I visited a company that sells servo drives and motors as sets, mainly through its web shop, to builders of small packaging and handling machines. They want an AC servo motor of the 80 mm frame size, 60,000 a year. It sells at an everyday, middle price, so cost matters in every piece.

Rating: 750 W, 2.39 N m continuous at 3000 rpm, 7.17 N m peak. Their drive gives three phases at 220 V, 4.2 A continuous and 13.4 A peak. It expects 17-bit position over a digital link, and the turn count must survive power-off; a battery sits in the encoder cable. Axes are horizontal, so nothing has to hold without power.

The machine side is fixed:
- pilot 70 h7, 3 mm high; four M6 cap screws on a 90 mm circle, driven from the motor's side
- shaft 19 h6, 35 mm long, 6 mm key, M5 thread in the end
- belt pull 390 N at mid-shaft, 147 N along the shaft

Behind the mounting face there is 110 mm. Nothing may stand more than 18 mm above the 80 mm square. The mass limit is 2.4 kg, since some motors ride on moving axes.

It runs all day at 40 °C, on an aluminium plate of 250 x 250 x 6 mm, in washed-down machines: IP67.

Their power cable is 7 mm thick with four cores of 0.75 mm²; the encoder cable is 5.8 mm with seven conductors. Most returns come from cables torn in transit, plugs forced in the wrong way round and lost keys. Cables must be replaceable on the machine, earth must connect before power, and a technician should be able to change the encoder electronics.

The maker is a motor factory with its own foundry, press shop and moulding shop. Its presses yield one piece a stroke, and fiddly handwork is slow and dear.

**Design reasoning**

**What the brief asks of the motor**

- Power: 2.39 N m x 314 rad/s = 750 W.
- Belt pull: 390 N acts 17.5 mm in front of the mounting face. With bearing centres 9 and 68.5 mm behind it, the front bearing carries 390 x (1 + 26.5/59.5) = 564 N and the rear one 174 N.
- Heat: about 100 W of loss has to leave through flange and plate.
- The 110 mm of length must hold bearings, winding and encoder; the 18 mm above the square must hold both plugs.

**Decisions**

1. **Ten poles, twelve slots, one coil to a tooth.** Short coil ends save length. Eight poles on twelve slots have a winding factor of 0.866 against 0.933, so they need 8 % more current and 16 % more copper heat. They also cog 24 times a turn; this pair cogs 60 times, and more weakly.

2. **A toothed star inside a separate yoke ring.** In a one-piece stator a winding needle needs a free lane between coils. A lane as wide as the 1.8 mm between shoes takes 0.9 mm from each coil side, which averages 4.3 mm: a fifth of the copper. Here the coils are wound on a mandrel and slid on from outside, and the yoke closes the ring. Bridges 0.55 mm thick join the shoes; they leak some flux, which I accept. Stack: 76 sheets of 0.5 mm, 38 mm long, bore 49.

3. **48 turns of 0.71 mm wire.** This gives about 0.6 N m/A hot, so the rating needs 2.39/0.6 = 4.0 A. At 3000 rpm the voltage induced between phases is 0.6 x 314/√3 = 109 V, well under 220 V.

4. **Surface magnets in two rows.** Twenty loaf-shaped magnets sit under a glass-fibre band, with a 0.5 mm air gap. The rows stand 3° apart, half the 6° cogging period. One rotor sheet serves both packs: its flat stands 1.5° off a pole, and the rear pack is turned over.

5. **A die-cast aluminium housing with flange.** A tube with a bolted flange adds a joint in the heat path and another seal. The four corner channels leave 5.1 mm round each mounting hole's centre, so a 10 mm M6 head passes only if it sits centred. Their price is a wall of only 1.0 mm at the corners of the rear mouth.

6. **The stator is shrunk in, pinned and potted.** The yoke is 75.09 mm in a 75 mm bore. Warmed by 85 K, aluminium outgrows steel by 75 x 10⁻⁵ x 85 = 0.06 mm, so a light fit may go slack. A 2 mm spring pin then takes 7.17/0.036 = 200 N. Resin carries heat from both coil ends into the casting.

7. **Fixed front bearing, sliding rear bearing.** A 20 mm bore is the first standard size that passes over the 19 mm shaft, hence the 6004, held between a shoulder and a circlip. With a rating of about 9.4 kN it lasts (9400/564)³ x 10⁶/(60 x 3000), about 26,000 h under the belt pull alone. The 6002 behind slides in the shield against a wave washer, so heat cannot jam the pair. Bending under the front bearing is 390 x 26.5/785 = 13 MPa, low for C45.

8. **A magnetic encoder on the shaft's end.** An optical disc needs cleaner assembly. A 6 mm magnet sits in a brass hub, which does not short its field, and leaves 2.2 mm to the board for the sensor chip. Board and carrier come off by three screws.

9. **Two low plugs.** An M23 circular connector is 23 mm across, over the 18 mm allowed. The power plug has flat blades at a pitch of 3.7 mm, 3.2 mm apart. The earth blade stands 1.5 mm higher and is screwed to bare metal. That screw's head stops a reversed plug about 4 mm high. The encoder plug is keyed by two cut corners.

10. **No phase leads inside.** The power socket's three tails plug through the wall into clips on a ring-shaped connection board, which also joins the coils. The socket can be changed from outside.

11. **Sealing.** O-rings of 1.5 mm cord lie on both sides of the shield, squeezed to 1.15 mm. Gaskets under sockets and plugs go from 1.2 to 0.9 mm, against hard stops. A lip seal sits in the pilot. Its 19.9 mm track lets the 20 mm bearing pass without scoring it.

**Making the pieces**

- Housing, shield and cover: die-cast A380, with seats and joints machined; the cover is powder-coated.
- Shaft: C45, turned, knurled, milled and ground, with a hardened seal track.
- Star, yoke and rotor sheets: M400-50A, each from its own die, since the presses give one piece a stroke. Bore and rim of the yoke are cut together so that they run true.
- Bobbins and coil caps: moulded PPS-GF40. Sockets and inserts: moulded PBT-GF30; plug hoods: PA6-GF30. Cores form the contact cells of the inserts.
- Blades: stamped brass, tinned. Gaskets: moulded fluororubber.
- Slot liners and separators: die-cut aramid paper; a machine folds the liners.
- Encoder hub: turned brass. Both boards: FR4.

Bought: bearings, circlip, wave washer, seal, O-rings, magnets, wire, resin, contacts, gland, key and screws.

**Cables**

Power runs from the gland through four cores to sunken receptacles. The encoder cable has a moulded boot that seals and snaps into its hood. Inside the cover, seven leads with a loop let the cover be drawn back before they are unplugged.

**Assembly**

1. Bond the stacks; wind the coils over bobbin, cap and liners.
2. Slide the coils on, add separators, drop on the warm yoke and solder the connection board.
3. Build the rotor and press on its rear bearing.
4. Press the pin into the housing, heat it to 150 °C, drop in the stator and pot it.
5. Fit front bearing, circlip and power socket, then the rotor from behind.
6. Fit shield, oil seal, encoder and cover.
7. Screw on the plugs; fit the key and tie it to the shaft for transit.

For encoder service, peel the seal label, undo four cover screws and unplug the board. A new board needs the rotor's offset stored again. The connection board is potted and changes only with the stator and housing.

**Check against the brief**

The model that follows still has the 105 °C encoder connector, the short 19 mm diameter and the tight screw channels. All three hold up its release, the last two because the machine side is fixed. It also still draws both cables too high.

- Continuous torque: not shown. 4.0 of 4.2 A leaves 5 %, and 0.6 N m/A is an estimate; the bridges' leakage and the drag of seal and bearings must be worked out.
- Peak torque: to be tested. 7.17/0.6 = 12 A leaves 1.4 A for saturation.
- All-day running at 40 °C: missed by calculation, and to be tested once mended. 100 W x 0.65 K/W puts the case near 105 °C, with the winding estimated at 120 to 135 °C. The wire stands 155 °C, but polyester liners would stand only about 130 °C, and PBT bobbins and caps little more; so liners and separators are of aramid paper, bobbins and coil caps of glass-filled PPS. A nitrile lip seal, good for about 100 °C in long use, could run past its limit; so the lip seal, O-rings and gaskets are of fluororubber. Both bearings have seals and grease for 150 °C, and the encoder's chips, not in the model yet, must be bought for 125 °C; all cost more. The encoder connector is what misses: it is rated 105 °C and may reach 106 °C, and must give way to one for 125 °C. These are the design's tightest points. Whether that connector fits under the board, and whether the TPU boot and their cables stand the heat at the plugs, must still be checked. So must the connection board: common FR4 is good for about 130 °C, and it lies 0.3 mm behind the coils with a PBT terminal case on it. The case also burns a hand, and size and plate are given: the motor is sold only for use behind a guard, and a hot-surface sign on the housing, above the rating label, warns whoever services it.
- Belt pull: met for strength; a notch factor of 3 makes the 13 MPa 40, and C45 stands over 200 in rotating bending. The front bearing's 26,000 h is about three years of running day and night, and a steady axial load shortens it.
- Axial load: pull outward meets a shoulder. For 147 N inward, the washer gives 65 N and the light press fit of the front inner ring must hold 82 N; to be tested at the loosest fit.
- 17 bits and turn count: room and wires are provided for; the chips must still be chosen; accuracy to be tested.
- IP67: to be tested, above all at the shaft, and with the machines' washing agents, since alkaline ones attack common fluororubber.
- Length: met, 99 of 110 mm. Height above the square: met by the plugs, 15.1 of 18 mm over the gland, but missed by both cables, which the model draws up to about 23.5 mm (power) and 21 mm (encoder); the cables must be led away level. Mass: met, 2.1 of 2.4 kg.
- Flange: missed at worst. Plain 10 mm screw heads have 0.1 mm to spare, but a screw can sit 0.25 mm off centre in its hole, so the channels must be milled wider at the heads; a 12 mm washer does not fit. Shaft: missed in one point. It is 35 mm long, but the 19 mm diameter ends at a step 4.5 mm before the face, so a pulley has 30.5 mm of it. The 19 h6 diameter must run on through the seal, which then needs a 19 mm bore, perhaps made to order; the pulley loses its stop. Drawn up hard by the M5 screw it would then rub on the pilot, so how their pulleys are held must be checked first.
- Earth first, replaceable cables, secured key: met. What pull gland and boot stand in transit is to be tested. Encoder service: open until the company says whether its drive lets a technician store the offset.
- Reversed plugs: met for the power plug. The encoder plug's keyed corners overlap by only about 0.3 mm, so how they stand force is to be tested.
- Volume: 228 sheets x 60,000 = 13.7 million press strokes a year; whether the press shop has room for them must be worked out.
- Cost: not costed, which must be done before release. The 24 liners have 96 creases; at 40 s each by hand that is 64 minutes a motor, so a folding machine makes them.

design.py (build123d, millimetres) builds the pieces and their assembly, and ends with product, the parts list, where each made piece names the folder of its shop programs. Its other words: bodies: what moves as one, the first standing still; joins: how the copies of a body hold; joints: a tree, each at 0 in the pose drawn; cables: drawn only; order: each copy with the way it comes from, and how far; show: about six seconds of the product at work; stands: false if it is held, hung or bolted down; mounted: what a wall, door or bench holds; part_of: the larger machine; in_place: wound, tied or threaded where it sits; carries: the load of its use; yearly: how many are made in a year; spec: the ratings, loads, sizes and flows of such a product; drives: what moves each axis; tolerances: datums, sizes and fits that matter, by piece. Part 1 of 3:

FILE: design.py
"""AC servo motor, 750 W, 2.39 N m, 3000 rpm, 220 V, 80 mm flange, 17-bit encoder, IP67.

Motor pieces are built with Z along the shaft toward the rear and Y up; plug pieces with Z up from their seat.
"""

from functools import cache
from math import cos, radians, sin, sqrt, tan

from build123d import *


# Flange, 80 mm servo frame: pilot 70 h7, four M6 clearance holes on a circle of 90
FRAME = 80
FLANGE_T, FLANGE_R, FLANGE_CHAMFER, FLANGE_DRAFT = 7.5, 5, 0.4, 0.6
MOUNT_CIRCLE, MOUNT_HOLE = 90, 6.5
PILOT_D, PILOT_H = 70, 3
POCKET_IN, POCKET_OUT, POCKET_DEPTH, POCKET_RIB = 23, 31, 3, 6.5

# Body
HOUSING_L, SHIELD_T, COVER_L = 74.5, 3.5, 21
COVER_Z = HOUSING_L + SHIELD_T
CHANNEL_FRONT, CHANNEL_REAR = 26.3, 25.6  # from the axis to a corner channel's wall
ROOT_FRONT, ROOT_REAR, EDGE_R = 6.5, 7.2, 3
STOCK = 0.4  # on cast faces that are machined
LEAD_IN = 0.4
SCREW_CIRCLE, SHIELD_SCREW_ANGLE, COVER_SCREW_ANGLE = 81.5, 30, 60
SCREW_HOLE, SCREW_THREAD, SCREW_DRILL = 3.4, 7.5, 9.5

# Inside of the housing
SEAL_D, SEAL_W, THROAT_D, WEB_T = 28, 4, 26, 1.2  # lip seal 20 x 28 x 4
FRONT_BEARING, FRONT_BEARING_Z = (20, 42, 12), 3  # 6004
CLIP_T, CLIP_GROOVE_D, CLIP_GROOVE_W = 1.75, 44.5, 1.85  # DIN 472 - 42
SEAT_FIT, SEAT_PLAY, SEAL_FIT = 0.01, 0.02, 0.2  # front seat M7 tight, rear seat H7 free; rubber-cased seal
CLIP_Z = FRONT_BEARING_Z + FRONT_BEARING[2]
RELIEF_D, HUB_D, HUB_END, FLOOR_Z = 37, 48, 18.1, 3.5
RIBS, RIB_T, RIB_END = 6, 2.4, 9.5
BORE_DRAFT = 0.6
SPIGOT_D, SPIGOT_L, SPIGOT_SEAT_Z = 75.2, 4.5, 60
MOUTH_D, MOUTH_L = 76.3, 1.5  # leads the O-ring in at 20 degrees

# Stator: 12 teeth, a toothed star in a yoke ring
SLOTS, POLES = 12, 10
SHEET_T, SHEETS = 0.5, 76
STACK, STACK_Z = SHEET_T * SHEETS, 19
STACK_MID = STACK_Z + STACK / 2
STATOR_D, SHRINK_FIT, YOKE_FLAT, STATOR_BORE = 75, 0.09, 33.4, 49
TOOTH_W, TOOTH_END, SHOE_R = 6, 34.3, 25.5
BRIDGE_T, BRIDGE_W, TOOTH_FIT, PUNCH_R = 0.55, 1.8, 0.02, 0.25
FIRST_TOOTH = 102  # so that the socket's tails pass between the pins of two bobbins
CLOCK_PIN_AT, CLOCK_PIN_D, CLOCK_PIN_L, CLOCK_PLAY = (-4.5, -6), 2, 4, 0.05  # under the power socket
TOOTH_PLAY, STACK_PLAY = 0.05, 0.25  # a side; a stack is right to half a sheet
POLE_MID = STACK_MID - STACK_PLAY  # each bobbin bears on the rear of the stack
CAP_TOP, CAP_R, CAP_FLANGE_T, BOBBIN_END = 21.4, 0.8, 0.95, 26
CAP_FLANGE, BOBBIN_FLANGE, CAP_TONGUE = 12.4, 14, 5.8  # widths
POST_OUT, POST_W, POST_TOP = 35.8, 8.4, 23.9
PIN_D, PIN_L, PIN_R, PIN_PITCH, PIN_SUNK = 0.8, 7, 34.6, 4, 2.6
LINER_T, LINER_L, LINER_FLAP = 0.2, 41.2, 3.7
WIRE_D, TURNS, END_BUILD, COIL_PLAY = 0.71, 48, 4.3, 0.05  # 0.6 N m/A hot, 0.92 ohm a phase, 10.6 A/mm2 rated
SEPARATOR_T, SEPARATOR_L = 0.25, 47
BOARD_T = 1.6
RING_BOARD_D, RING_BOARD_ID, RING_BOARD_Z = 72.6, 50.4, POLE_MID + BOBBIN_END
POTTING_TOP = 67.2  # over the board and the pins' tips
PIN_HOLE, TERMINAL_HOLE = 1.0, 1.2
TERMINAL, TERMINAL_Y, TERMINAL_LEG = (1.1, 4.5, 3.4), 28.5, 1.5
TERMINAL_CASE, TERMINAL_ROOM = (11, 6.4, 4.55), (1.7, 4.6, 3.7)

# Rotor
SHAFT_D, SHAFT_OUT, SHAFT_STEP_Z = 19, 35, -4.5  # 19 h6
KEY_W, KEY_L, KEY_OVER, KEY_HOLE_AT, KEY_ANGLE = 6, 25, 21.5, 9, 213  # parallel key 6 x 6
KEYWAY_W, KEY_SEAT = 5.97, KEY_OVER - SHAFT_D / 2 - KEY_W  # 6 P9, DIN 6885
END_CHAMFER, STEP_CHAMFER = 0.8, 0.3
END_THREAD, END_THREAD_L, END_DRILL_L, END_CONE_D = 5, 15, 19, 7
TRACK_D, TRACK_END = 19.9, 2  # the seal's track, 20 h11, passes the bearing without touching it
COLLAR_D, CORE_SEAT_D, KNURL_FIT, BEARING_FIT = 25, 22, 0.08, 0.005  # bearing seats k5
CORE_FLAT, FLAT_PLAY = 10.2, 0.02  # clocks the two packs of rotor sheets
REAR_SHOULDER_D, REAR_BEARING, REAR_BEARING_Z = 19, (15, 32, 9), 64  # 6002
NECK_D, STUB_D, STUB_Z, SHAFT_END, STUB_FLAT, FLAT_Z = 12, 8, 79.5, 86, 3.4, 80.5
POLE_SEAT, NIB_H = 20.6, 0.9
MAGNET_W, MAGNET_T, MAGNET_EDGE, SKEW = 12.2, 3.2, 1.2, 3
BAND_T = 0.2
TIE_Z, TIE_W, TIE_T = -17.7, 3.6, 1.1

# Bands of the fits, as lower and upper deviation
FRONT_JOURNAL_BAND, REAR_JOURNAL_BAND = (0.002, 0.011), (0.001, 0.009)  # k5 in both bearings' bores
FRONT_SEAT_BAND, REAR_SEAT_BAND = (-0.025, 0), (0, 0.025)  # M7 and H7 round their outer rings
YOKE_BAND, CORE_BORE_BAND = (-0.045, 0.045), (-0.03, 0.03)  # the yoke sheet's rim and the rotor sheet's bore

# Rear shield; heights from its joint face
CORD, CORD_ROOM, CORD_GROOVE = 1.5, 1.15, 2  # O-rings
GROOVE_Z, SPIGOT_ID, FIT_PLAY = -3.3, 69, 0.04
SHIELD_HUB_D, SHIELD_WEB_Z, SHIELD_HOLE = 39, 1.5, 14
PLATFORM_D, PLATFORM_Z, RECESS_D = 70, 5, 26
SHIELD_RIBS, SHIELD_BOSS_Z = (30, 150, 210, 270, 330), -1.5
WAVE_T, WAVE_PRESS = 0.4, 0.15

# Encoder
HUB_OD, HUB_L, HUB_BORE_L, HUB_EDGE, SET_SCREW_Z = 15, 10.3, 7, 0.3, 3.5
SENSOR_MAGNET, SENSOR_POCKET = (6, 2.5), 6.05
CARRIER_R, CARRIER_ANGLE, CARRIER_H, CARRIER_WALL_H, CARRIER_T = 22.5, 30, 12.5, 7, 1.5
CARRIER_POST_D, CARRIER_HOLE, CARRIER_SPIGOT_L = 6, 2.7, 1.3
ENCODER_BOARD_D, ENCODER_BOARD_FLAT = 52, 17
ENCODER_BOARD_Z = HOUSING_L + PLATFORM_Z + CARRIER_H
HEADER_Y, HEADER_SIZE, HEADER_PITCH = 13.2, (9, 5.35, 3.2), 1  # Molex Pico-Clasp, 7 ways

# Cover; heights from its joint face
COVER_DRAFT, COVER_END_T, COVER_ROOM_D, COVER_PAD = 1, 2.2, 69.2, 33
NOTCH_Z, NOTCH_AT, NOTCH_R = 11, (17, 32), 3.8
HEAD_POCKET_D, HEAD_POCKET_L = 6, 15

# Both plugs; heights from their seat
GASKET_T, GASKET_ROOM, SOCKET_TOP = 1.2, 0.9, 1.9
HOOD_Z = SOCKET_TOP + GASKET_ROOM
SHROUD_WALL, PLUG_PLAY, SHROUD_LEAD, NOSE_LEAD = 0.9, 0.1, 0.35, 0.4

# Power plug
POWER_Z = 60
POWER_BASE = [(-9.4, -11.9), (0, -16.3), (13.6, -11.6)]  # near half of each outline
POWER_FOOT = [(-9, -11.5), (0, -15.7), (9.6, -12)]
POWER_EAR_Z, POWER_TOP, POWER_WALL = 8.6, 15, 1.4
POWER_CROWN, POWER_CROWN_FOOT, POWER_CROWN_TOP, POWER_CROWN_R = (-8, 9.2), 11.3, 8.8, (3.5, 2)
POWER_SCREW_Y, POWER_NOTCH_Y, POWER_NOTCH_W, POWER_POST_D = 10.5, 6.7, 6.4, 6
POWER_NECK_AT, POWER_NECK_ANGLE, POWER_NECK_W, POWER_NECK_L = (-14.3, 4.9, 7.8), 27, 14, 13
POWER_GLAND, POWER_CABLE = (10, 14.5, 13, 11.5, 6.6), 7  # thread M10 x 1, nut, hexagon, length, bore
GLAND_NUT, GLAND_RIBS = (5.6, 6.7, 1), 18  # end of the ribs, start of the flats, chamfer
GLAND_THREAD_L, NECK_THREAD_L, NECK_CORE_L, SHEATH_END = 3.5, 4, 5.6, 0.5
POWER_WINDOW_X, POWER_WINDOW = 6.05, (7.6, 10.6)
SOCKET_SCREWS = [(x, side * y) for x, y in ((-4.9, 9.2), (5, 10.1)) for side in (-1, 1)]  # inside both gaskets
BLADE_X, BLADE_PITCH, BLADE_W, BLADE_T, BLADE_TOP, BLADE_TAIL = 4.6, 3.7, 2, 0.5, 4.5, -12.5  # 3.2 of creepage
BLADE_JOG, BLADE_JOG_Z, BLADE_POINT = 2.9, (-0.9, 0.6), (0.4, 0.6)
BLADES_Y = [BLADE_PITCH * k for k in (1.5, 0.5, -0.5, -1.5)]  # U, V, W, earth
EARTH_TOP, EARTH_ARM_Z, EARTH_NECK = BLADE_TOP + 1.5, (0.1, 1.4), 3  # earth makes first and breaks last
EARTH_AT, EARTH_BOSS_D, EARTH_BOSS_H, EARTH_HOLE = (-3.6, -1.2), 6, 2.4, 3.2  # its screw's head also bars a plug that is turned round
POWER_INSERT, POWER_FLOOR, POWER_SHROUD_TOP, POWER_SHROUD_LOW = (4.6, 14.2), 1.4, 6.2, 4.8
POWER_RECEPTACLE, POWER_RECEPTACLE_Z, POWER_CORE_Z = (3, 1.4), (2.3, 6.6), 5.8
SLEEVE, SLEEVE_END = (3.8, 9.7), -7.6  # round the three tails; it ends clear of the terminal case's gate
TERMINALS = {phase: (y, TERMINAL_Y - TERMINAL_LEG * (-1) ** k) for k, (phase, y) in enumerate(zip("UVW", BLADES_Y))}

# Encoder plug; its X runs along the neck
SIGNAL_Z, SIGNAL_SEAT, SIGNAL_ANGLE = 89, 39.5, 45
SIGNAL_BODY, SIGNAL_EAR_Z, SIGNAL_TOP = (14.6, 16), 5, 10.3
SIGNAL_SCREW_Y, SIGNAL_NOTCH_R = 6.5, 2.3
SIGNAL_THREAD, SIGNAL_DRILL = 3.8, 4.8
SIGNAL_NECK_X, SIGNAL_NECK_Z, SIGNAL_NECK_D, SIGNAL_FLANGE_X = 14.5, 5.5, 10, 6.8
SIGNAL_BORE, SIGNAL_BORE_L, SIGNAL_CABLE = 7.4, 6.3, 5.8
GATE_ROOM, GATE_ROOM_W = 0.8, 3  # under the neck, for the vestige of the socket's gate
BOOT_COLLAR, BOOT_TAIL = (8.6, 1.2), (7.8, 7.2, 7)  # diameter and length; both diameters and end
BOOT_RIBS, BOOT_RIB_D, BOOT_BARB, BOOT_BARB_Z = (-5.6, -4.3), 7.8, (4.4, 0.6), (-3.1, -1.3)
SIGNAL_PITCH, SIGNAL_PIN_D, SIGNAL_PIN_Z, SIGNAL_CAVITY_D = 1.8, 0.5, (-4, 3), 1
SIGNAL_PINS = [(SIGNAL_PITCH * (k - 3) / 2, SIGNAL_PITCH / 2 * (1 if k % 2 else -1)) for k in range(7)]
SIGNAL_INSERT, SIGNAL_FLOOR, SIGNAL_SHROUD_TOP, SIGNAL_STEP_Z = (8.2, 4.5), 0.2, 4.2, 5.4

# Labels: length along the shaft, height, middle along the shaft, middle above the axis
LABEL_T, FILM_R = 0.1, 0.8
LABEL_RECESS, LABEL_MARGIN = 0.3, 0.75  # the rating label lies in a cast recess
RATING_LABEL, TEST_LABEL, SEAL_LABEL = (41, 15, 29.5, -2.5), (8, 15, 56.5, -3.5), (15, 25, 78, -1.5)
WARNING_LABEL = (17, 15, 29.5, 14.2)  # hot surface; on the flat above the rating label's recess


def polar(r, angle):
    return r * cos(radians(angle)), r * sin(radians(angle))


def lean(depth, angle):
    return depth * tan(radians(angle))


def screw_places(angle):
    return [polar(SCREW_CIRCLE / 2, angle + 90 * k) for k in range(4)]


def mirrored(half):
    """An outline from its half at -y."""
    return half + [(x, -y) for x, y in reversed(half)]


def half_section(*points):
    """A profile of (radius, z) points, to be revolved about Z."""
    with BuildSketch(Plane.XZ) as profile:
        Polygon(*points, align=None)
    return profile.sketch


def rounded(points, radius, plane=Plane.XY, inset=0):
    """A polygon, given anticlockwise, with rounded corners."""
    with BuildSketch(plane) as outline:
        Polygon(*points, align=None)
        if inset:
            offset(amount=-inset, kind=Kind.INTERSECTION)
        fillet(outline.vertices(), radius)
    return outline.sketch


def pad(size, radius, z, at=(0, 0), grow=0, turn=0):
    """A rounded rectangle at height z."""
    with BuildSketch(Plane.XY.offset(z)) as outline:
        with Locations(at):
            RectangleRounded(size[0] + 2 * grow, size[1] + 2 * grow, radius, rotation=turn)
    return outline.sketch


def discs(d, z, places=((0, 0),)):
    with BuildSketch(Plane.XY.offset(z)) as circles:
        with Locations(*places):
            Circle(d / 2)
    return circles.sketch


def at_height(part, z):
    return part.edges().filter_by(Plane.XY).filter_by_position(Axis.Z, z - 0.01, z + 0.01)


def drilled(d, depth, bore=None, bore_depth=0, mouth=0, point=140):
    """A drilled hole going down from z = 0, with its thread or counterbore and the chamfer at its mouth."""
    top = (bore or d) / 2
    points = [(0, 0), *([(top + mouth, 0), (top, -mouth)] if mouth else [(top, 0)])]
    points += [(top, -bore_depth), (d / 2, -bore_depth)] if bore else []
    with BuildPart() as hole:
        revolve(half_section(*points, (d / 2, -depth), (0, -depth - d / 2 / tan(radians(point / 2)))), Axis.Z)
    return hole.part


def body_outline(z, channel=CHANNEL_REAR, root=ROOT_REAR, inset=0):
    """The square of the frame with its four corner channels."""
    with BuildSketch(Plane.XY.offset(z)) as outline:
        Rectangle(FRAME - 2 * inset, 2 * (channel - inset))
        Rectangle(2 * (channel - inset), FRAME - 2 * inset)
        fillet(outline.vertices().filter_by(lambda v: abs(abs(v.X) - abs(v.Y)) < 1), root + inset)
        fillet(outline.vertices().filter_by(lambda v: max(abs(v.X), abs(v.Y)) > FRAME / 2 - inset - 0.1), EDGE_R - inset)
    return outline.sketch


# Housing

def cast_bore(z):
    return SPIGOT_D / 2 - 0.25 - lean(HOUSING_L + STOCK - z, BORE_DRAFT)


def housing_room():
    """What the rear core leaves free: the stator's room, round the ribbed bearing hub."""
    rear, hub, seat = HOUSING_L + STOCK, HUB_D / 2, FRONT_BEARING[1] / 2 - 0.3
    with BuildPart() as room:
        revolve(half_section((0, FRONT_BEARING_Z + STOCK), (seat - 0.55, FRONT_BEARING_Z + STOCK), (seat, HUB_END), (hub, HUB_END),
                             (hub + 0.6, FLOOR_Z), (cast_bore(FLOOR_Z), FLOOR_Z), (cast_bore(rear), rear), (0, rear)), Axis.Z)
        fillet(at_height(room, FLOOR_Z), 1.5)
        fillet(at_height(room, FRONT_BEARING_Z + STOCK), 0.6)
        with BuildSketch(Plane.XY.offset(FLOOR_Z)):
            with PolarLocations(hub + 6.5, RIBS):
                Rectangle(16, RIB_T + 0.6)
        extrude(amount=RIB_END - FLOOR_Z, taper=3.5, mode=Mode.SUBTRACT)
    return room.part


POWER_PLANE = Plane((0, FRAME / 2, POWER_Z), x_dir=(0, 0, 1), z_dir=(0, 1, 0))
LABEL_PLANE = Plane((-FRAME / 2, 0, 0), x_dir=(0, 0, 1), z_dir=(-1, 0, 0))
POWER_WINDOW_AT = (POWER_WINDOW_X, BLADES_Y[1])


@cache
def housing_casting():
    face = -PILOT_H - STOCK
    with BuildPart() as casting:
        extrude(pad((FRAME, FRAME), FLANGE_R, FLANGE_T), -FLANGE_T - STOCK, taper=FLANGE_DRAFT)
        loft([body_outline(FLANGE_T, CHANNEL_FRONT, ROOT_FRONT), body_outline(HOUSING_L + STOCK)], ruled=True)
        extrude(discs(PILOT_D + 2 * STOCK + 0.2, -STOCK), -PILOT_H, taper=3)
        with BuildPart(mode=Mode.SUBTRACT) as pockets:
            with BuildSketch(Plane.XY.offset(face)) as ring:
                Circle(POCKET_OUT)
                Circle(POCKET_IN, mode=Mode.SUBTRACT)
                with PolarLocations(POCKET_OUT, 3, 90):
                    Rectangle(POCKET_OUT, POCKET_RIB, mode=Mode.SUBTRACT)
                fillet(ring.vertices().filter_by(lambda v: abs(v.Y) > 1), 1.2)
            extrude(amount=POCKET_DEPTH + STOCK, taper=6)
            fillet(at_height(pockets, POCKET_DEPTH - PILOT_H), 0.6)
        seat, throat = SEAL_D / 2 - STOCK, THROAT_D / 2 - STOCK
        revolve(half_section((0, face), (seat, face), (seat - 0.3, face + SEAL_W), (throat, face + SEAL_W),
                             (throat - 0.3, FRONT_BEARING_Z + STOCK), (0, FRONT_BEARING_Z + STOCK)), Axis.Z, mode=Mode.SUBTRACT)
        extrude(discs(MOUNT_HOLE - 0.6, -STOCK, [polar(MOUNT_CIRCLE / 2, 45 + 90 * k) for k in range(4)]), FLANGE_T + STOCK, taper=3.4, mode=Mode.SUBTRACT)
        add(housing_room(), mode=Mode.SUBTRACT)
        extrude(POWER_PLANE * pad(POWER_WINDOW, 1.2, 0, POWER_WINDOW_AT), -4.5, taper=3, mode=Mode.SUBTRACT)
        extrude(POWER_PLANE * discs(EARTH_BOSS_D, 0, [EARTH_AT]), EARTH_BOSS_H + STOCK, taper=3)
        extrude(LABEL_PLANE * pad(RATING_LABEL[:2], 1.5, 0, RATING_LABEL[2:], LABEL_MARGIN), -LABEL_RECESS, taper=20, mode=Mode.SUBTRACT)
    return casting.part


def housing_front_profile():
    """Mounting face, pilot and seal seat, from the outside in."""
    pilot, seal, face = PILOT_D / 2, SEAL_D / 2, -PILOT_H
    return [(pilot, 0), (pilot, face + LEAD_IN), (pilot - LEAD_IN, face), (seal + LEAD_IN, face), (seal, face + LEAD_IN),
            (seal, face + SEAL_W), (THROAT_D / 2, face + SEAL_W), (THROAT_D / 2, FRONT_BEARING_Z)]


def housing_bore_profile():
    """Shield's seat and stator's seat, from the rear in."""
    spigot, stator = SPIGOT_D / 2, STATOR_D / 2
    return [(MOUTH_D / 2, HOUSING_L), (spigot, HOUSING_L - MOUTH_L), (spigot, SPIGOT_SEAT_Z), (stator, SPIGOT_SEAT_Z - 1), (stator, STACK_Z)]


def housing_seat_profile():
    """The front bearing's seat, with the relief that clears its inner ring."""
    seat, web = (FRONT_BEARING[1] - SEAT_FIT) / 2, SEAL_W - PILOT_H + WEB_T
    return [(seat + LEAD_IN, HUB_END), (seat, HUB_END - LEAD_IN), (seat, FRONT_BEARING_Z), (RELIEF_D / 2, FRONT_BEARING_Z), (RELIEF_D / 2, web)]


def make_housing():
    with BuildPart() as housing:
        add(housing_casting())
        revolve(half_section((FRAME, -5), (FRAME, 0), *housing_front_profile(), (0, FRONT_BEARING_Z), (0, -5)), Axis.Z, mode=Mode.SUBTRACT)
        revolve(half_section((FRAME, HOUSING_L + 1), (FRAME, HOUSING_L), *housing_bore_profile(), (0, STACK_Z), (0, HOUSING_L + 1)), Axis.Z, mode=Mode.SUBTRACT)
        seat = housing_seat_profile()
        revolve(half_section(*seat, (0, seat[-1][1]), (0, HUB_END)), Axis.Z, mode=Mode.SUBTRACT)
        extrude(discs(CLIP_GROOVE_D, CLIP_Z), CLIP_GROOVE_W, mode=Mode.SUBTRACT)
        face = housing.faces().filter_by(Plane.XY).filter_by_position(Axis.Z, -0.01, 0.01).sort_by(SortBy.AREA)[-1]
        chamfer(face.outer_wire().edges(), FLANGE_CHAMFER)
        with Locations(Plane.XY.reverse()), PolarLocations(MOUNT_CIRCLE / 2, 4, 45):
            CounterSinkHole(MOUNT_HOLE / 2, MOUNT_HOLE / 2 + FLANGE_CHAMFER, FLANGE_T + 1, 90)
        with Locations(Plane.XY.offset(HOUSING_L)), Locations(*screw_places(SHIELD_SCREW_ANGLE), *screw_places(COVER_SCREW_ANGLE)):
            add(drilled(2.5, SCREW_DRILL, 3, SCREW_THREAD), mode=Mode.SUBTRACT)  # M3
        extrude(POWER_PLANE * discs(EARTH_BOSS_D, EARTH_BOSS_H, [EARTH_AT]), 1, mode=Mode.SUBTRACT)  # bright metal for the earth contact
        with Locations(POWER_PLANE):
            with Locations(*SOCKET_SCREWS):
                Hole(1, 6)  # M2
            with Locations(EARTH_AT):
                Hole(1.5, 6)  # M3
            with Locations(CLOCK_PIN_AT):
                Hole(CLOCK_PIN_D / 2, 6)
    return housing.part


# Rear shield

def carrier_places():
    return [polar(CARRIER_R, CARRIER_ANGLE + 120 * k) for k in range(3)]


@cache
def shield_casting():
    spigot, hub, seat, hole = SPIGOT_D / 2 + STOCK, SHIELD_HUB_D / 2, REAR_BEARING[1] / 2 - 0.3, SHIELD_HOLE / 2
    hub_end, top, recess = REAR_BEARING_Z - HOUSING_L, PLATFORM_Z + STOCK, RECESS_D / 2 - STOCK
    with BuildPart() as casting:
        loft([body_outline(-STOCK), body_outline(SHIELD_T + STOCK, inset=0.08)], ruled=True)
        extrude(discs(PLATFORM_D + 2 * STOCK + 0.1, SHIELD_T + STOCK), PLATFORM_Z - SHIELD_T, taper=4)
        revolve(half_section((0, -STOCK), (spigot + 0.1, -STOCK), (spigot - 0.1, -SPIGOT_L - STOCK), (0, -SPIGOT_L - STOCK)), Axis.Z)
        revolve(half_section((hub, SHIELD_WEB_Z), (SPIGOT_ID / 2 - 0.5, SHIELD_WEB_Z), (SPIGOT_ID / 2, -SPIGOT_L - STOCK), (hub, -SPIGOT_L - STOCK)), Axis.Z, mode=Mode.SUBTRACT)
        extrude(discs(SHIELD_HUB_D + 1.2, SHIELD_WEB_Z), hub_end - SHIELD_WEB_Z, taper=3)
        with BuildSketch(Plane.XY.offset(SHIELD_WEB_Z)):
            for angle in SHIELD_RIBS:
                with Locations(polar((hub + SPIGOT_ID / 2) / 2, angle)):
                    Rectangle(SPIGOT_ID / 2 - hub + 2, RIB_T, rotation=angle)
        extrude(amount=SHIELD_BOSS_Z - SHIELD_WEB_Z, taper=6)
        extrude(discs(6.5, SHIELD_WEB_Z, carrier_places()), SHIELD_BOSS_Z - SHIELD_WEB_Z, taper=6)
        revolve(half_section((0, hub_end), (seat, hub_end), (seat - 0.55, -STOCK), (hole - STOCK, -STOCK), (hole - STOCK - 0.35, SHIELD_T + STOCK),
                             (recess - 0.2, SHIELD_T + STOCK), (recess, top), (0, top)), Axis.Z, mode=Mode.SUBTRACT)
    return casting.part


def shield_spigot_profile():
    spigot = (SPIGOT_D - FIT_PLAY) / 2
    return [(spigot - LEAD_IN, -SPIGOT_L), (spigot, -SPIGOT_L + LEAD_IN), (spigot, 0)]


def shield_seat_profile():
    seat, hub_end = (REAR_BEARING[1] + SEAT_PLAY) / 2, REAR_BEARING_Z - HOUSING_L
    return [(seat + LEAD_IN, hub_end), (seat, hub_end + LEAD_IN), (seat, 0), (SHIELD_HOLE / 2, 0), (SHIELD_HOLE / 2, PLATFORM_Z)]


def shield_rear_profile():
    platform, recess = (PLATFORM_D - FIT_PLAY) / 2, RECESS_D / 2
    return [(platform, SHIELD_T), (platform, PLATFORM_Z - 0.2), (platform - 0.2, PLATFORM_Z), (recess + 0.3, PLATFORM_Z), (recess, PLATFORM_Z - 0.3), (recess, SHIELD_T)]


def make_shield():
    groove, seat = SPIGOT_D / 2 - CORD_ROOM, shield_seat_profile()
    with BuildPart() as shield:
        add(shield_casting())
        revolve(half_section((30, -6), (30, -SPIGOT_L), *shield_spigot_profile(), (FRAME, 0), (FRAME, -6)), Axis.Z, mode=Mode.SUBTRACT)
        revolve(half_section((groove, GROOVE_Z), (FRAME, GROOVE_Z), (FRAME, GROOVE_Z + CORD_GROOVE), (groove, GROOVE_Z + CORD_GROOVE)), Axis.Z, mode=Mode.SUBTRACT)
        revolve(half_section(*seat, (0, PLATFORM_Z), (0, seat[0][1])), Axis.Z, mode=Mode.SUBTRACT)
        revolve(half_section((FRAME, 7), (FRAME, SHIELD_T), *shield_rear_profile(), (0, SHIELD_T), (0, 7)), Axis.Z, mode=Mode.SUBTRACT)
        with Locations(*screw_places(SHIELD_SCREW_ANGLE), *screw_places(COVER_SCREW_ANGLE)):
            Hole(SCREW_HOLE / 2, 8)
        with Locations(*carrier_places()):
            Hole(1.25, 8)  # M2.5
    return shield.part


# Cover

SIGNAL_PLANE = Plane((0, SIGNAL_SEAT, SIGNAL_Z - COVER_Z), x_dir=(sin(radians(SIGNAL_ANGLE)), 0, -cos(radians(SIGNAL_ANGLE))), z_dir=(0, 1, 0))
SIGNAL_SHROUD = tuple(size + 2 * (PLUG_PLAY + SHROUD_WALL) for size in SIGNAL_INSERT)
SIGNAL_SCREWS = [(0, -SIGNAL_SCREW_Y), (0, SIGNAL_SCREW_Y)]


def signal_outline(z, grow=0):
    return pad(SIGNAL_BODY, 2 + grow, z, grow=grow, turn=SIGNAL_ANGLE)


def signal_seat():
    """The flat seat of the encoder socket and the opening under it."""
    with BuildPart() as seat:
        extrude(signal_outline(2, 0.6), -2, taper=8)
        extrude(signal_outline(2, 0.6), 8)
        extrude(pad(SIGNAL_SHROUD, 1.9, 0, grow=0.15), COVER_PAD - SIGNAL_SEAT - 1, taper=3.8)
    return seat.part.moved(SIGNAL_PLANE.location)


def cover_room():
    with BuildPart() as room:
        extrude(discs(COVER_ROOM_D, -STOCK), COVER_L - COVER_END_T + STOCK, taper=2.3)
        with BuildSketch(Plane.YZ):
            Polygon((COVER_PAD + 0.35, 2.5), (FRAME, 2.5), (FRAME, COVER_L), (COVER_PAD - 0.45, COVER_L), align=None)
        extrude(amount=FRAME, both=True, mode=Mode.SUBTRACT)
        fillet(room.faces().sort_by(Axis.Z)[-1].edges(), 1.2)
        extrude(discs(HEAD_POCKET_D + 0.1, -STOCK, screw_places(SHIELD_SCREW_ANGLE)), HEAD_POCKET_L, taper=2.5)
        extrude(discs(SCREW_HOLE + 0.8, -STOCK, screw_places(COVER_SCREW_ANGLE)), NOTCH_Z + STOCK, taper=2.9)
    return room.part


@cache
def cover_casting():
    with BuildPart() as casting:
        loft([body_outline(-STOCK), body_outline(COVER_L, inset=lean(COVER_L, COVER_DRAFT))], ruled=True)
        with BuildSketch(Plane.XY.offset(COVER_L)):
            with PolarLocations(0, 4), Locations((NOTCH_AT[0] - 0.3, NOTCH_AT[1] - 0.3)):
                RectangleRounded(16, 16, NOTCH_R + 0.3, align=Align.MIN)
        extrude(amount=NOTCH_Z - COVER_L, taper=1.7, mode=Mode.SUBTRACT)
        chamfer(casting.faces().sort_by(Axis.Z)[-1].edges(), 0.4)
        add(cover_room(), mode=Mode.SUBTRACT)
        add(signal_seat(), mode=Mode.SUBTRACT)
    return casting.part


def cover_bore_profile():
    """The O-ring's step and the seat on the shield's platform."""
    seat = PLATFORM_D / 2
    return [(seat + CORD_GROOVE, 0), (seat + CORD_GROOVE, CORD_ROOM), (seat, CORD_ROOM), (seat, 2.2)]


def make_cover():
    with BuildPart() as cover:
        add(cover_casting())
        revolve(half_section((FRAME, -1), (FRAME, 0), *cover_bore_profile(), (0, 2.2), (0, -1)), Axis.Z, mode=Mode.SUBTRACT)
        with Locations(*screw_places(COVER_SCREW_ANGLE)):
            Hole(SCREW_HOLE / 2, NOTCH_Z + 1)
        with Locations(SIGNAL_PLANE), Locations(*SIGNAL_SCREWS):
            add(drilled(1.6, SIGNAL_DRILL, 2, SIGNAL_THREAD), mode=Mode.SUBTRACT)  # M2
    return cover.part


# Stator

def star_points():
    """The corners of the star sheet's outline."""
    half, bridge = 180 / SLOTS, STATOR_BORE / 2 + BRIDGE_T
    root = Vector(bridge, -BRIDGE_W / 2).rotate(Axis.Z, half)
    shoe = root.Y + lean(SHOE_R - root.X, half)
    side = [(root.X, -root.Y), (SHOE_R, -shoe), (SHOE_R, -TOOTH_W / 2), (TOOTH_END + TOOTH_FIT, -TOOTH_W / 2)]
    return [tuple(Vector(p).rotate(Axis.Z, 2 * half * k))[:2] for k in range(SLOTS) for p in mirrored(side)]


def make_star_sheet():
    with BuildPart() as sheet:
        extrude(rounded(star_points(), PUNCH_R), SHEET_T)
        Hole(STATOR_BORE / 2)
    return sheet.part


def yoke_points():
    """The corners of the yoke's bore: a flat behind each coil, and in it a notch for the tooth."""
    half, notch = 180 / SLOTS, TOOTH_W / 2 + TOOTH_PLAY
    side = [(YOKE_FLAT, -notch), (TOOTH_END, -notch)]
    return [tuple(Vector(p).rotate(Axis.Z, 2 * half * k))[:2] for k in range(SLOTS) for p in [*mirrored(side), (YOKE_FLAT, lean(YOKE_FLAT, half))]]


def clock_groove_points():
    """The groove in the yoke's rim that takes the housing's pin."""
    x, half, floor = CLOCK_PIN_AT[1], CLOCK_PIN_D / 2 + CLOCK_PLAY, FRAME / 2 - CLOCK_PIN_L - 0.1
    return [tuple(Vector(p).rotate(Axis.Z, -FIRST_TOOTH))[:2] for p in [(x - half, floor), (x + half, floor), (x + half, floor + 2), (x - half, floor + 2)]]


def make_yoke_sheet():
    with BuildPart() as sheet:
        extrude(discs(STATOR_D + SHRINK_FIT, 0), SHEET_T)
        extrude(rounded(yoke_points(), PUNCH_R), SHEET_T, mode=Mode.SUBTRACT)
        extrude(rounded(clock_groove_points(), PUNCH_R), SHEET_T, mode=Mode.SUBTRACT)
    return sheet.part


def make_clock_pin():
    """Spring pin ISO 8752, as pressed in."""
    with BuildPart() as pin:
        extrude(discs(CLOCK_PIN_D, 0), -CLOCK_PIN_L)
        chamfer(pin.edges().filter_by(GeomType.CIRCLE), 0.2)
        Hole(CLOCK_PIN_D / 2 - 0.4)
        Box(CLOCK_PIN_D, 0.2, 2 * CLOCK_PIN_L, align=(Align.MIN, Align.CENTER, Align.CENTER), mode=Mode.SUBTRACT)
    return pin.part


# Each coil is wound on a mandrel, over a bobbin behind, a cap in front and a liner on each side, and then slides over its tooth
PINS = [(PIN_R, -PIN_PITCH / 2), (PIN_R, PIN_PITCH / 2)]
LINER_IN, LINER_OUT, LINER_Y = SHOE_R + TOOTH_PLAY, YOKE_FLAT - TOOTH_PLAY, TOOTH_W / 2 + TOOTH_PLAY
COIL_IN, COIL_OUT = LINER_IN + LINER_T + COIL_PLAY, LINER_OUT - LINER_T - COIL_PLAY
CAP_Z, CAP_DRAFT = STACK / 2 + STACK_PLAY, 0.55


def slot_side(x):
    """From a tooth's middle to the separator."""
    return lean(x, 180 / SLOTS) - SEPARATOR_T / 2 / cos(radians(180 / SLOTS))


def flange_outline(x, width, z=CAP_Z, thickness=CAP_FLANGE_T):
    return pad((thickness, width), 0.2, z, (x + thickness / 2, 0))


def cap_body():
    """What bobbin and cap share: the saddle that the turns bend over, and the flange toward the rotor."""
    with BuildPart() as body:
        with BuildSketch(Plane.YZ.offset(LINER_IN - 0.3)) as saddle:
            with Locations((0, CAP_Z)):
                Rectangle(2 * LINER_Y, CAP_TOP - CAP_Z, align=(Align.CENTER, Align.MIN))
            fillet(saddle.vertices().group_by(Axis.Y)[-1], CAP_R)
        extrude(amount=LINER_OUT - LINER_IN + 0.6)
        extrude(flange_outline(LINER_IN - CAP_FLANGE_T, CAP_FLANGE), BOBBIN_END - CAP_Z, taper=CAP_DRAFT)
    return body.part


def pin_places():
    return [Pos(x, y, POST_TOP - PIN_SUNK) for x, y in PINS]


def make_bobbin():
    """Its post holds the two pins and is the yoke's stop; its flanges carry the connection board."""
    with BuildPart() as bobbin:
        add(cap_body())
        extrude(flange_outline(YOKE_FLAT, BOBBIN_FLANGE), BOBBIN_END - CAP_Z, taper=CAP_DRAFT)
        extrude(flange_outline(YOKE_FLAT, POST_W, thickness=POST_OUT - YOKE_FLAT), POST_TOP - CAP_Z, taper=CAP_DRAFT)
        extrude(pad((5, POST_W), 0.2, POST_TOP, (PIN_R, 0)), 3, mode=Mode.SUBTRACT)  # the wire's way to the pins
        with Locations(*pin_places()):
            add(make_pin(), mode=Mode.SUBTRACT)
    return bobbin.part


CAP_TONGUE_X = TOOTH_END - TOOTH_PLAY - CAP_FLANGE_T


def make_coil_cap():
    """Its pointed tongue leads the yoke's notch onto the tooth."""
    with BuildPart() as cap:
        add(cap_body())
        extrude(flange_outline(CAP_TONGUE_X, CAP_TONGUE), BOBBIN_END - CAP_Z, taper=CAP_DRAFT)
        with BuildSketch(Plane.YZ.offset(COIL_OUT)):
            with Locations((-CAP_TONGUE / 2, BOBBIN_END), (CAP_TONGUE / 2, BOBBIN_END)):
                RegularPolygon(1.2, 4)
        extrude(amount=2, mode=Mode.SUBTRACT)
    return cap.part


def liner_points():
    """The corners of half a slot."""
    return [(LINER_IN, LINER_Y), (LINER_OUT, LINER_Y), (LINER_OUT, slot_side(LINER_OUT)), (LINER_IN, slot_side(LINER_IN))]


def make_liner():
    """Folded round one side of a coil, between it and tooth, shoe and yoke; the separator covers the gap between its flaps."""
    outer, inner = map(Vector, liner_points()[2:])
    with BuildPart() as liner:
        with BuildSketch():
            add(rounded(liner_points(), 2 * LINER_T))
            add(rounded(liner_points(), LINER_T, inset=LINER_T), mode=Mode.SUBTRACT)
            with Locations((outer + inner) / 2):
                Rectangle((outer - inner).length - 2 * LINER_FLAP, 1, rotation=180 / SLOTS, mode=Mode.SUBTRACT)
        extrude(amount=LINER_L / 2, both=True)
    return liner.part


def coil_outline(x):
    """The winding fills its half of the slot up to the liner's flaps."""
    with BuildSketch(Plane.YZ.offset(x)) as outline:
        RectangleRounded(2 * (slot_side(x) - LINER_T - COIL_PLAY), 2 * (CAP_TOP + END_BUILD), END_BUILD + CAP_R)
    return outline.sketch


def make_coil():
    """The turns as one body, with both ends of the wire wrapped round their pins"""
    with BuildPart() as coil:
        loft([coil_outline(COIL_IN), coil_outline(COIL_OUT)], ruled=True)
        with BuildSketch(Plane.YZ.offset(COIL_IN)):
            RectangleRounded(2 * (LINER_Y + LINER_T), 2 * CAP_TOP, CAP_R)
        extrude(amount=COIL_OUT - COIL_IN, mode=Mode.SUBTRACT)
        with BuildSketch(Plane.YZ.offset(COIL_OUT - 1)):
            with Locations(*[(y, POST_TOP + 0.1 + WIRE_D) for _, y in PINS]):
                Circle(WIRE_D / 2)
        extrude(amount=PIN_R - COIL_OUT + 0.5)
        extrude(discs(PIN_D + 2 * WIRE_D, POST_TOP + 0.1, PINS), 2 * WIRE_D)
        extrude(discs(PIN_D + 0.04, POST_TOP, PINS), 2, mode=Mode.SUBTRACT)
    return coil.part


def make_pin():
    with BuildPart() as pin:
        extrude(discs(PIN_D, 0), PIN_L)
        chamfer(pin.edges().filter_by(GeomType.CIRCLE), 0.15)
    return pin.part


SEPARATOR_IN = STATOR_BORE / 2 + BRIDGE_T
SEPARATOR = (9.4, SEPARATOR_L)  # from bridge to yoke


def make_separator():
    with BuildPart() as separator:
        extrude(pad(SEPARATOR, FILM_R, 0), SEPARATOR_T)
    return separator.part


def separator_place(k):
    return Rot(0, 0, 360 / SLOTS * (k + 0.5)) * Pos(SEPARATOR_IN + SEPARATOR[0] / 2, SEPARATOR_T / 2) * Rot(90, 0, 0)


def pole_room():
    """What a wound pole takes up in the resin."""
    with BuildPart() as room:
        loft([coil_outline(LINER_IN - 0.1), coil_outline(YOKE_FLAT + 0.1)], ruled=True)
        with Locations((LINER_IN, 0)):
            Box(2 * CAP_FLANGE_T, CAP_FLANGE, 2 * BOBBIN_END, align=(Align.MAX, Align.CENTER, Align.CENTER))
        extrude(flange_outline(CAP_TONGUE_X, CAP_TONGUE, 0), -BOBBIN_END)
        extrude(flange_outline(YOKE_FLAT, BOBBIN_FLANGE, 0), BOBBIN_END)
        extrude(flange_outline(YOKE_FLAT, POST_W, 0, POST_OUT - YOKE_FLAT), BOBBIN_END)
        extrude(discs(PIN_D, POST_TOP, PINS), PIN_L - PIN_SUNK)
    return room.part


def make_potting():
    """Poured under vacuum in the housing, round a mandrel, with a rubber plug in the socket's place. It joins both coil ends to
    the wall and the floor. What soaks the coils and fills the slots is drawn only as a strand behind each bridge"""
    bore, seat, stack_end = STATOR_BORE / 2, housing_bore_profile(), STACK_Z + STACK
    with BuildPart() as potting:
        add(housing_room())
        revolve(half_section((0, 0), (HUB_D / 2 - 1, 0), (HUB_D / 2 - 1, HUB_END), (bore, HUB_END), (bore, STACK_Z), (FRAME, STACK_Z), (FRAME, FRAME), (0, FRAME)), Axis.Z, mode=Mode.SUBTRACT)
        revolve(half_section((bore, stack_end), (STATOR_D / 2, stack_end), seat[3], seat[2], (SPIGOT_D / 2, POTTING_TOP), (bore, POTTING_TOP)), Axis.Z)
        with BuildSketch(Plane.XY.offset(STACK_Z)):
            with PolarLocations(SEPARATOR_IN + 0.55, SLOTS, tooth_angle(0.5)):
                Rectangle(0.9, BRIDGE_W - 0.3)
        extrude(amount=STACK)
        with BuildSketch(Plane.XY.offset(POLE_MID)):  # the liners' ends
            RegularPolygon(YOKE_FLAT, SLOTS, major_radius=False, rotation=tooth_angle(0.5))
            RegularPolygon(LINER_IN, SLOTS, major_radius=False, rotation=tooth_angle(0.5), mode=Mode.SUBTRACT)
        extrude(amount=LINER_L / 2, both=True, mode=Mode.SUBTRACT)
        with Locations((0, 0, POLE_MID)):
            with PolarLocations(0, SLOTS, FIRST_TOOTH):
                add(pole_room(), mode=Mode.SUBTRACT)
            with PolarLocations(SEPARATOR_IN + SEPARATOR[0] / 2, SLOTS, tooth_angle(0.5)):
                Box(SEPARATOR[0], SEPARATOR_T, SEPARATOR_L, mode=Mode.SUBTRACT)
        with Locations((0, 0, RING_BOARD_Z)):
            add(make_ring(RING_BOARD_ID, RING_BOARD_D, BOARD_T), mode=Mode.SUBTRACT)
        extrude(pad(TERMINAL_CASE[:2], 0.5, RING_BOARD_Z + BOARD_T, (BLADES_Y[1], TERMINAL_Y)), TERMINAL_CASE[2], mode=Mode.SUBTRACT)
        extrude(pad((SLEEVE[1] + 0.6, 12), 0.5, RING_BOARD_Z + BOARD_T, (BLADES_Y[1], TERMINAL_Y + 6)), TERMINAL_CASE[2], mode=Mode.SUBTRACT)
    return potting.part


def tooth_angle(k):
    return FIRST_TOOTH + 360 / SLOTS * k


def pin_place(k, end):
    return tuple(Vector(PINS[end]).rotate(Axis.Z, tooth_angle(k)))[:2]


def make_connection_board():
    with BuildPart() as board:
        extrude(discs(RING_BOARD_D, 0), BOARD_T)
        Hole(RING_BOARD_ID / 2)
        with Locations(*[pin_place(k, end) for k in range(SLOTS) for end in (0, 1)]):
            Hole(PIN_HOLE / 2)
        with Locations(*TERMINALS.values()):
            Hole(TERMINAL_HOLE / 2)
    return board.part


def make_terminal():
    """A clip that a blade's tail slides into from either end; the spring of its two leaves is not drawn"""
    with BuildPart() as terminal:
        Box(*TERMINAL, align=(Align.CENTER, Align.CENTER, Align.MIN))
        with Locations((0, 0, 0.7)):
            Box(BLADE_T, *TERMINAL[1:], align=(Align.CENTER, Align.CENTER, Align.MIN), mode=Mode.SUBTRACT)
        extrude(discs(TERMINAL_HOLE - 0.15, 0, [(0, -TERMINAL_LEG)]), -BOARD_T)
    return terminal.part


def make_terminal_case():
    """Walls the three terminals off from each other, and funnels the socket's tails into them."""
    inside, outside = TERMINAL_ROOM[1] / 2, TERMINAL_CASE[1] / 2
    with BuildPart() as case:
        extrude(pad(TERMINAL_CASE[:2], 0.5, 0), TERMINAL_CASE[2], taper=0.6)
        with BuildSketch():
            with GridLocations(BLADE_PITCH, 1, 3, 1):
                Rectangle(*TERMINAL_ROOM[:2])
                Polygon((-0.55, 0), (0.55, 0), (0.55, inside + 0.3), (1.25, outside + 0.1), (-1.25, outside + 0.1), (-0.55, inside + 0.3), align=None)
        extrude(amount=TERMINAL_ROOM[2], taper=0.6, mode=Mode.SUBTRACT)
    return case.part


# Rotor

def shaft_steps():
    """Diameter and rear end of each step of the shaft."""
    return [(SHAFT_D, SHAFT_STEP_Z), (TRACK_D, TRACK_END), (FRONT_BEARING[0] + BEARING_FIT, CLIP_Z), (COLLAR_D, STACK_Z),
            (CORE_SEAT_D + KNURL_FIT, STACK_Z + STACK + 1), (REAR_SHOULDER_D, REAR_BEARING_Z), (REAR_BEARING[0] + BEARING_FIT, REAR_BEARING_Z + REAR_BEARING[2]), (NECK_D, STUB_Z), (STUB_D - 0.02, SHAFT_END)]


def shaft_profile():
    """A pulley stops on the first step, clear of the seal; a cone leads the bearing on; each step behind the collar ends in a chamfer."""
    (output, step), (track, track_end), (seat, shoulder), *rear = [(d / 2, end) for d, end in shaft_steps()]
    points = [(output - END_CHAMFER, -SHAFT_OUT), (output, END_CHAMFER - SHAFT_OUT), (output, step), (track, step + STEP_CHAMFER),
              (track, track_end), (seat, track_end + 0.5), (seat, shoulder)]
    for r, end in rear:
        points += [(r, points[-1][1]), (r, end - STEP_CHAMFER), (r - STEP_CHAMFER, end)]
    return points


def key_outline(x, width=KEY_W):
    with BuildSketch(Plane.YZ.offset(x)) as outline:
        with Locations((0, KEY_L - KEY_W / 2)):
            Circle(width / 2)
            Rectangle(width, KEY_L - KEY_W / 2, align=(Align.CENTER, Align.MAX))
    return outline.sketch


def make_shaft():
    with BuildPart() as shaft:
        revolve(half_section((0, -SHAFT_OUT), *shaft_profile(), (0, SHAFT_END)), Axis.Z)
        extrude(key_outline(KEY_SEAT, KEYWAY_W).moved(Pos(Z=-SHAFT_OUT)), KEY_W, mode=Mode.SUBTRACT)
        with Locations((CORE_FLAT, 0, STACK_Z)):
            Box(CORE_SEAT_D, CORE_SEAT_D, 2 * STACK, align=(Align.MIN, Align.CENTER, Align.MIN), mode=Mode.SUBTRACT)
        with Locations((STUB_FLAT, 0, FLAT_Z)):  # for the encoder hub's set screw
            Box(STUB_D, STUB_D, STUB_D, align=(Align.MIN, Align.CENTER, Align.MIN), mode=Mode.SUBTRACT)
        with Locations(Plane.XY.offset(-SHAFT_OUT).reverse()):
            add(drilled(4.2, END_DRILL_L, END_THREAD, END_THREAD_L, (END_CONE_D - END_THREAD) / 2), mode=Mode.SUBTRACT)
    return shaft.part


def make_key():
    with BuildPart() as key:
        extrude(key_outline(0), KEY_W)
        chamfer(key.edges().filter_by(Plane.YZ).filter_by(lambda e: e.center().Z > 1), 0.3)
        with Locations(Plane.YZ), Locations((0, KEY_HOLE_AT)):
            Hole(1.5)
    return key.part


def rotor_sheet_points():
    half = MAGNET_W / 2 + 0.05
    side = [(POLE_SEAT + NIB_H, -half), (POLE_SEAT, -half)]
    return [tuple(Vector(p).rotate(Axis.Z, 360 / POLES * k))[:2] for k in range(POLES) for p in mirrored(side)]


def make_rotor_sheet():
    """The flat in its bore stands half the skew off a pole, so that the rear pack, turned over, is skewed against the front one."""
    with BuildPart() as sheet:
        extrude(rounded(rotor_sheet_points(), PUNCH_R), SHEET_T)
        with BuildSketch():
            Circle(CORE_SEAT_D / 2)
            with PolarLocations(CORE_FLAT + FLAT_PLAY, 1, SKEW / 2):
                Rectangle(CORE_SEAT_D, CORE_SEAT_D, align=(Align.MIN, Align.CENTER), mode=Mode.SUBTRACT)
        extrude(amount=SHEET_T, mode=Mode.SUBTRACT)
    return sheet.part


def make_magnet():
    """Loaf-shaped, for a sinusoidal field."""
    half = MAGNET_W / 2
    with BuildPart() as magnet:
        with BuildSketch() as loaf:
            with BuildLine():
                Polyline((MAGNET_EDGE, half), (0, half), (0, -half), (MAGNET_EDGE, -half))
                ThreePointArc((MAGNET_EDGE, -half), (MAGNET_T, 0), (MAGNET_EDGE, half))
            make_face()
            chamfer(loaf.vertices().group_by(Axis.X)[0], 0.2)
        extrude(amount=STACK / 2)
    return magnet.part


def make_band():
    with BuildPart() as band:
        extrude(discs(2 * (POLE_SEAT + MAGNET_T + BAND_T), 0), STACK)
        Hole(POLE_SEAT + MAGNET_T)
    return band.part


def make_tie():
    """Drawn tight round shaft and key, its tail cut off at the head."""
    with BuildPart() as tie:
        with BuildSketch() as inside:
            r, top, half = SHAFT_D / 2, KEY_SEAT + KEY_W, KEY_W / 2
            reach = Vector(top, half)
            touch = (reach * (r * r / reach.length ** 2) + Vector(-half, top) * (r * sqrt(reach.length ** 2 - r * r) / reach.length ** 2))
            with BuildLine():
                Polyline((touch.X, -touch.Y), (top, -half), (top, half), touch)
                ThreePointArc(touch, (-r, 0), (touch.X, -touch.Y))
            make_face()
        extrude(offset(inside.sketch, TIE_T, mode=Mode.PRIVATE), TIE_W / 2, both=True)
        with BuildPart(mode=Mode.PRIVATE) as head:
            with Locations((r + 2.6, -1)):
                Box(4.8, 6, 6.2)
            fillet(head.edges(), 0.9)
            with Locations((r + 4.6, -0.5)):
                Box(2, TIE_T + 0.4, TIE_W + 0.2, mode=Mode.SUBTRACT)
        add(head.part, rotation=(0, 0, 205))
        extrude(inside.sketch, TIE_W, both=True, mode=Mode.SUBTRACT)
    return tie.part


# Bearings, seals and fasteners

def ball_track(size):
    """Radius of the ball row, diameter of a ball, and the radius between the rings."""
    bore, outside, _ = size
    return (bore + outside) / 4, 0.29 * (outside - bore), bore / 2 + 0.16 * (outside - bore)

def make_inner_ring(size):
    (bore, _, width), (track, ball, land) = size, ball_track(size)
    with BuildPart() as ring:
        extrude(discs(2 * land, 0), width)
        Hole(bore / 2)
        chamfer(ring.edges().filter_by(GeomType.CIRCLE).group_by(SortBy.RADIUS)[0], 0.5)
        with Locations((0, 0, width / 2)):
            Torus(track, ball / 2 + 0.03, mode=Mode.SUBTRACT)
    return ring.part


def make_outer_ring(size):
    """With its balls, cage and both seals"""
    (_, outside, width), (track, ball, land) = size, ball_track(size)
    with BuildPart() as ring:
        extrude(discs(outside, 0), width)
        Hole(land + 0.2)
        chamfer(ring.edges().filter_by(GeomType.CIRCLE).group_by(SortBy.RADIUS)[-1], 0.5)
        extrude(discs(4 * track - 2 * land, 1.2), width - 2.4, mode=Mode.SUBTRACT)
        with Locations((0, 0, width / 2)):
            Torus(track, ball / 2)  # the row of balls in its cage as one ring
    return ring.part


def make_circlip():
    with BuildPart() as clip:
        with BuildSketch():
            Circle(CLIP_GROOVE_D / 2)
            with Locations((0, 0.8)):
                Circle(CLIP_GROOVE_D / 2 - 3.3, mode=Mode.SUBTRACT)
            with PolarLocations(18.8, 2, 70, 80):
                Circle(2.9)
                Circle(1.25, mode=Mode.SUBTRACT)
            Polygon((0, 0), polar(30, 77), polar(30, 103), align=None, mode=Mode.SUBTRACT)
        extrude(amount=CLIP_T)
    return clip.part


def make_wave_washer():
    """Three waves, 2.7 high when free; drawn a little higher than the gap that they fill"""
    height = HOUSING_L - REAR_BEARING_Z - REAR_BEARING[2] + 2 * WAVE_PRESS - WAVE_T
    rims = [Edge.make_spline([Vector(*polar(r, a), height * (1 + cos(radians(3 * a))) / 2) for a in range(0, 360, 15)], periodic=True) for r in (13.2, 15.7)]
    with BuildPart() as washer:
        add(Solid.extrude(Face.make_surface_from_curves(*rims), (0, 0, WAVE_T)))
    return washer.part


def make_oil_seal():
    shaft, out = TRACK_D / 2, (SEAL_D + SEAL_FIT) / 2
    with BuildPart() as seal:
        revolve(half_section((out - 0.3, 0), (out, 0.3), (out, SEAL_W - 0.4), (out - 0.3, SEAL_W), (out - 1.1, SEAL_W), (out - 1.1, 1.5), (shaft + 1.3, 1.5),
                             (shaft + 1.5, SEAL_W - 0.4), (shaft + 0.6, SEAL_W - 0.4), (shaft - 0.1, SEAL_W - 1.2), (shaft + 0.5, 1.2), (shaft, 0.2), (shaft + 0.3, 0),
                             (shaft + 1.1, 0.6), (out - 1.9, 0.6), (out - 1.5, 0)), Axis.Z)
    return seal.part


def make_o_ring(bore):
    with BuildPart() as ring:
        Torus((bore + CORD) / 2, CORD / 2)
    return ring.part


def shank(d, length, top=0):
    return half_section((0, top), (d / 2, top), (d / 2, 0.12 * d - length), (0.38 * d, -length), (0, -length))


def hexagon(across, z):
    with BuildSketch(Plane.XY.offset(z)) as outline:
        RegularPolygon(across / 2, 6, major_radius=False)
    return outline.sketch


def make_cap_screw(d, length):
    """ISO 4762."""
    head, key = {2: (3.8, 1.5), 3: (5.5, 2.5)}[d]
    with BuildPart() as screw:
        revolve(shank(d, length), Axis.Z)
        revolve(half_section((0, 0), (head / 2, 0), (head / 2, 0.9 * d), (head / 2 - 0.08 * d, d), (0, d)), Axis.Z)
        extrude(hexagon(key, d), -0.55 * d, mode=Mode.SUBTRACT)
    return screw.part


def cross_recess(d, z):
    with BuildSketch(Plane.XY.offset(z)) as cross:
        Rectangle(1.05 * d, 0.22 * d)
        Rectangle(0.22 * d, 1.05 * d)
    return cross.sketch


def make_pan_screw(d, length):
    """ISO 7045."""
    head, high = {2: (4, 1.6), 2.5: (5, 2.1), 3: (5.6, 2.4)}[d]
    with BuildPart() as screw:
        revolve(shank(d, length), Axis.Z)
        extrude(discs(head, 0), high)
        fillet(screw.edges().sort_by(Axis.Z)[-1], 0.55 * high)
        extrude(cross_recess(d, high), -0.6 * high, mode=Mode.SUBTRACT)
    return screw.part


def make_set_screw():
    """ISO 4026 M3 x 4."""
    with BuildPart() as screw:
        revolve(shank(3, 4), Axis.Z)
        extrude(hexagon(1.5, 0), -1.55, mode=Mode.SUBTRACT)
    return screw.part


def make_ring(bore, outside, height):
    with BuildPart() as ring:
        extrude(discs(outside, 0), height)
        Hole(bore / 2)
    return ring.part


def make_threaded_insert():
    """M2.5 x 4."""
    with BuildPart() as insert:
        extrude(discs(3.5, 0), -4)
        Hole(1.25)
    return insert.part


# Encoder

def make_encoder_hub():
    bore, pocket, r, floor = STUB_D / 2, SENSOR_POCKET / 2, HUB_OD / 2, HUB_L - SENSOR_MAGNET[1]
    with BuildPart() as hub:
        revolve(half_section((bore, 0), (r, 0), (r, HUB_L), (pocket, HUB_L), (pocket, floor), (0, floor), (0, HUB_BORE_L), (bore, HUB_BORE_L)), Axis.Z)
        rims = hub.edges().filter_by(GeomType.CIRCLE).group_by(Axis.Z)
        chamfer(rims[0] + rims[-1], HUB_EDGE)
        with BuildSketch(Plane.YZ):
            with Locations((0, SET_SCREW_Z)):
                Circle(1.5)  # M3
        extrude(amount=HUB_OD, mode=Mode.SUBTRACT)
    return hub.part


def make_sensor_magnet():
    with BuildPart() as magnet:
        extrude(discs(SENSOR_MAGNET[0], 0), SENSOR_MAGNET[1])
        chamfer(magnet.edges().filter_by(GeomType.CIRCLE), 0.2)
    return magnet.part


def make_carrier():
    spigot, wall, rim = RECESS_D / 2 - 0.06, CARRIER_R + CARRIER_T / 2, ENCODER_BOARD_D / 2 + 0.1
    with BuildPart() as carrier:
        revolve(half_section((spigot - 0.3, -CARRIER_SPIGOT_L), (spigot, 0.3 - CARRIER_SPIGOT_L), (spigot, 0), (wall, 0), (wall - 0.1, CARRIER_WALL_H), (wall - CARRIER_T + 0.1, CARRIER_WALL_H),
                             (wall - CARRIER_T, CARRIER_T), (spigot - CARRIER_T, CARRIER_T), (spigot - CARRIER_T - 0.05, -CARRIER_SPIGOT_L)), Axis.Z)
        with BuildSketch():  # ribs whose tips centre the board
            with PolarLocations(rim, 3, CARRIER_ANGLE):
                Rectangle(3, CARRIER_T)
        extrude(amount=CARRIER_H + 1.2, taper=0.6)
        extrude(discs(2 * rim, CARRIER_H), 2, mode=Mode.SUBTRACT)
        extrude(discs(CARRIER_POST_D, 0, carrier_places()), CARRIER_H, taper=0.6)
        extrude(discs(CARRIER_HOLE + 0.25, CARRIER_H, carrier_places()), -CARRIER_H, taper=0.55, mode=Mode.SUBTRACT)
    return carrier.part


def make_encoder_board():
    """Its parts face the magnet."""
    with BuildPart() as board:
        with BuildSketch():
            Circle(ENCODER_BOARD_D / 2)
            with Locations((0, ENCODER_BOARD_FLAT)):
                Rectangle(ENCODER_BOARD_D, ENCODER_BOARD_D, align=(Align.CENTER, Align.MIN), mode=Mode.SUBTRACT)
            with Locations(*carrier_places()):
                Circle(CARRIER_HOLE / 2, mode=Mode.SUBTRACT)
        extrude(amount=BOARD_T)
    return board.part


LEAD_PLUG, LEAD_PLUG_IN = (8, 5, 3), 3.4  # Molex 501330-0700


def make_header():
    with BuildPart() as header:
        Box(*HEADER_SIZE, align=(Align.CENTER, Align.CENTER, Align.MIN))
        with Locations((0, HEADER_SIZE[1] / 2 - LEAD_PLUG_IN, 0)):
            add(make_lead_plug(), mode=Mode.SUBTRACT)
    return header.part


def make_lead_plug():
    with BuildPart() as plug:
        width, length, height = LEAD_PLUG
        forward = (Align.CENTER, Align.MIN, Align.CENTER)
        with Locations((0, LEAD_PLUG_IN, HEADER_SIZE[2] / 2)):
            Box(width, length - LEAD_PLUG_IN, height, align=forward)
        with Locations((0, 0, HEADER_SIZE[2] / 2)):
            Box(width - 0.6, LEAD_PLUG_IN, height - 0.9, align=forward)
        with Locations((0, 0, 1)):  # the key
            Box(width, LEAD_PLUG_IN, 0.6, align=forward)
    return plug.part


# Power plug

POWER_NECK = Plane(POWER_NECK_AT, x_dir=(*polar(1, 270 - POWER_NECK_ANGLE), 0), z_dir=(*polar(1, 180 - POWER_NECK_ANGLE), 0))
POWER_SCREWS = [(0, -POWER_SCREW_Y), (0, POWER_SCREW_Y)]
POWER_SHROUD = tuple(size + 2 * (PLUG_PLAY + SHROUD_WALL) for size in POWER_INSERT)
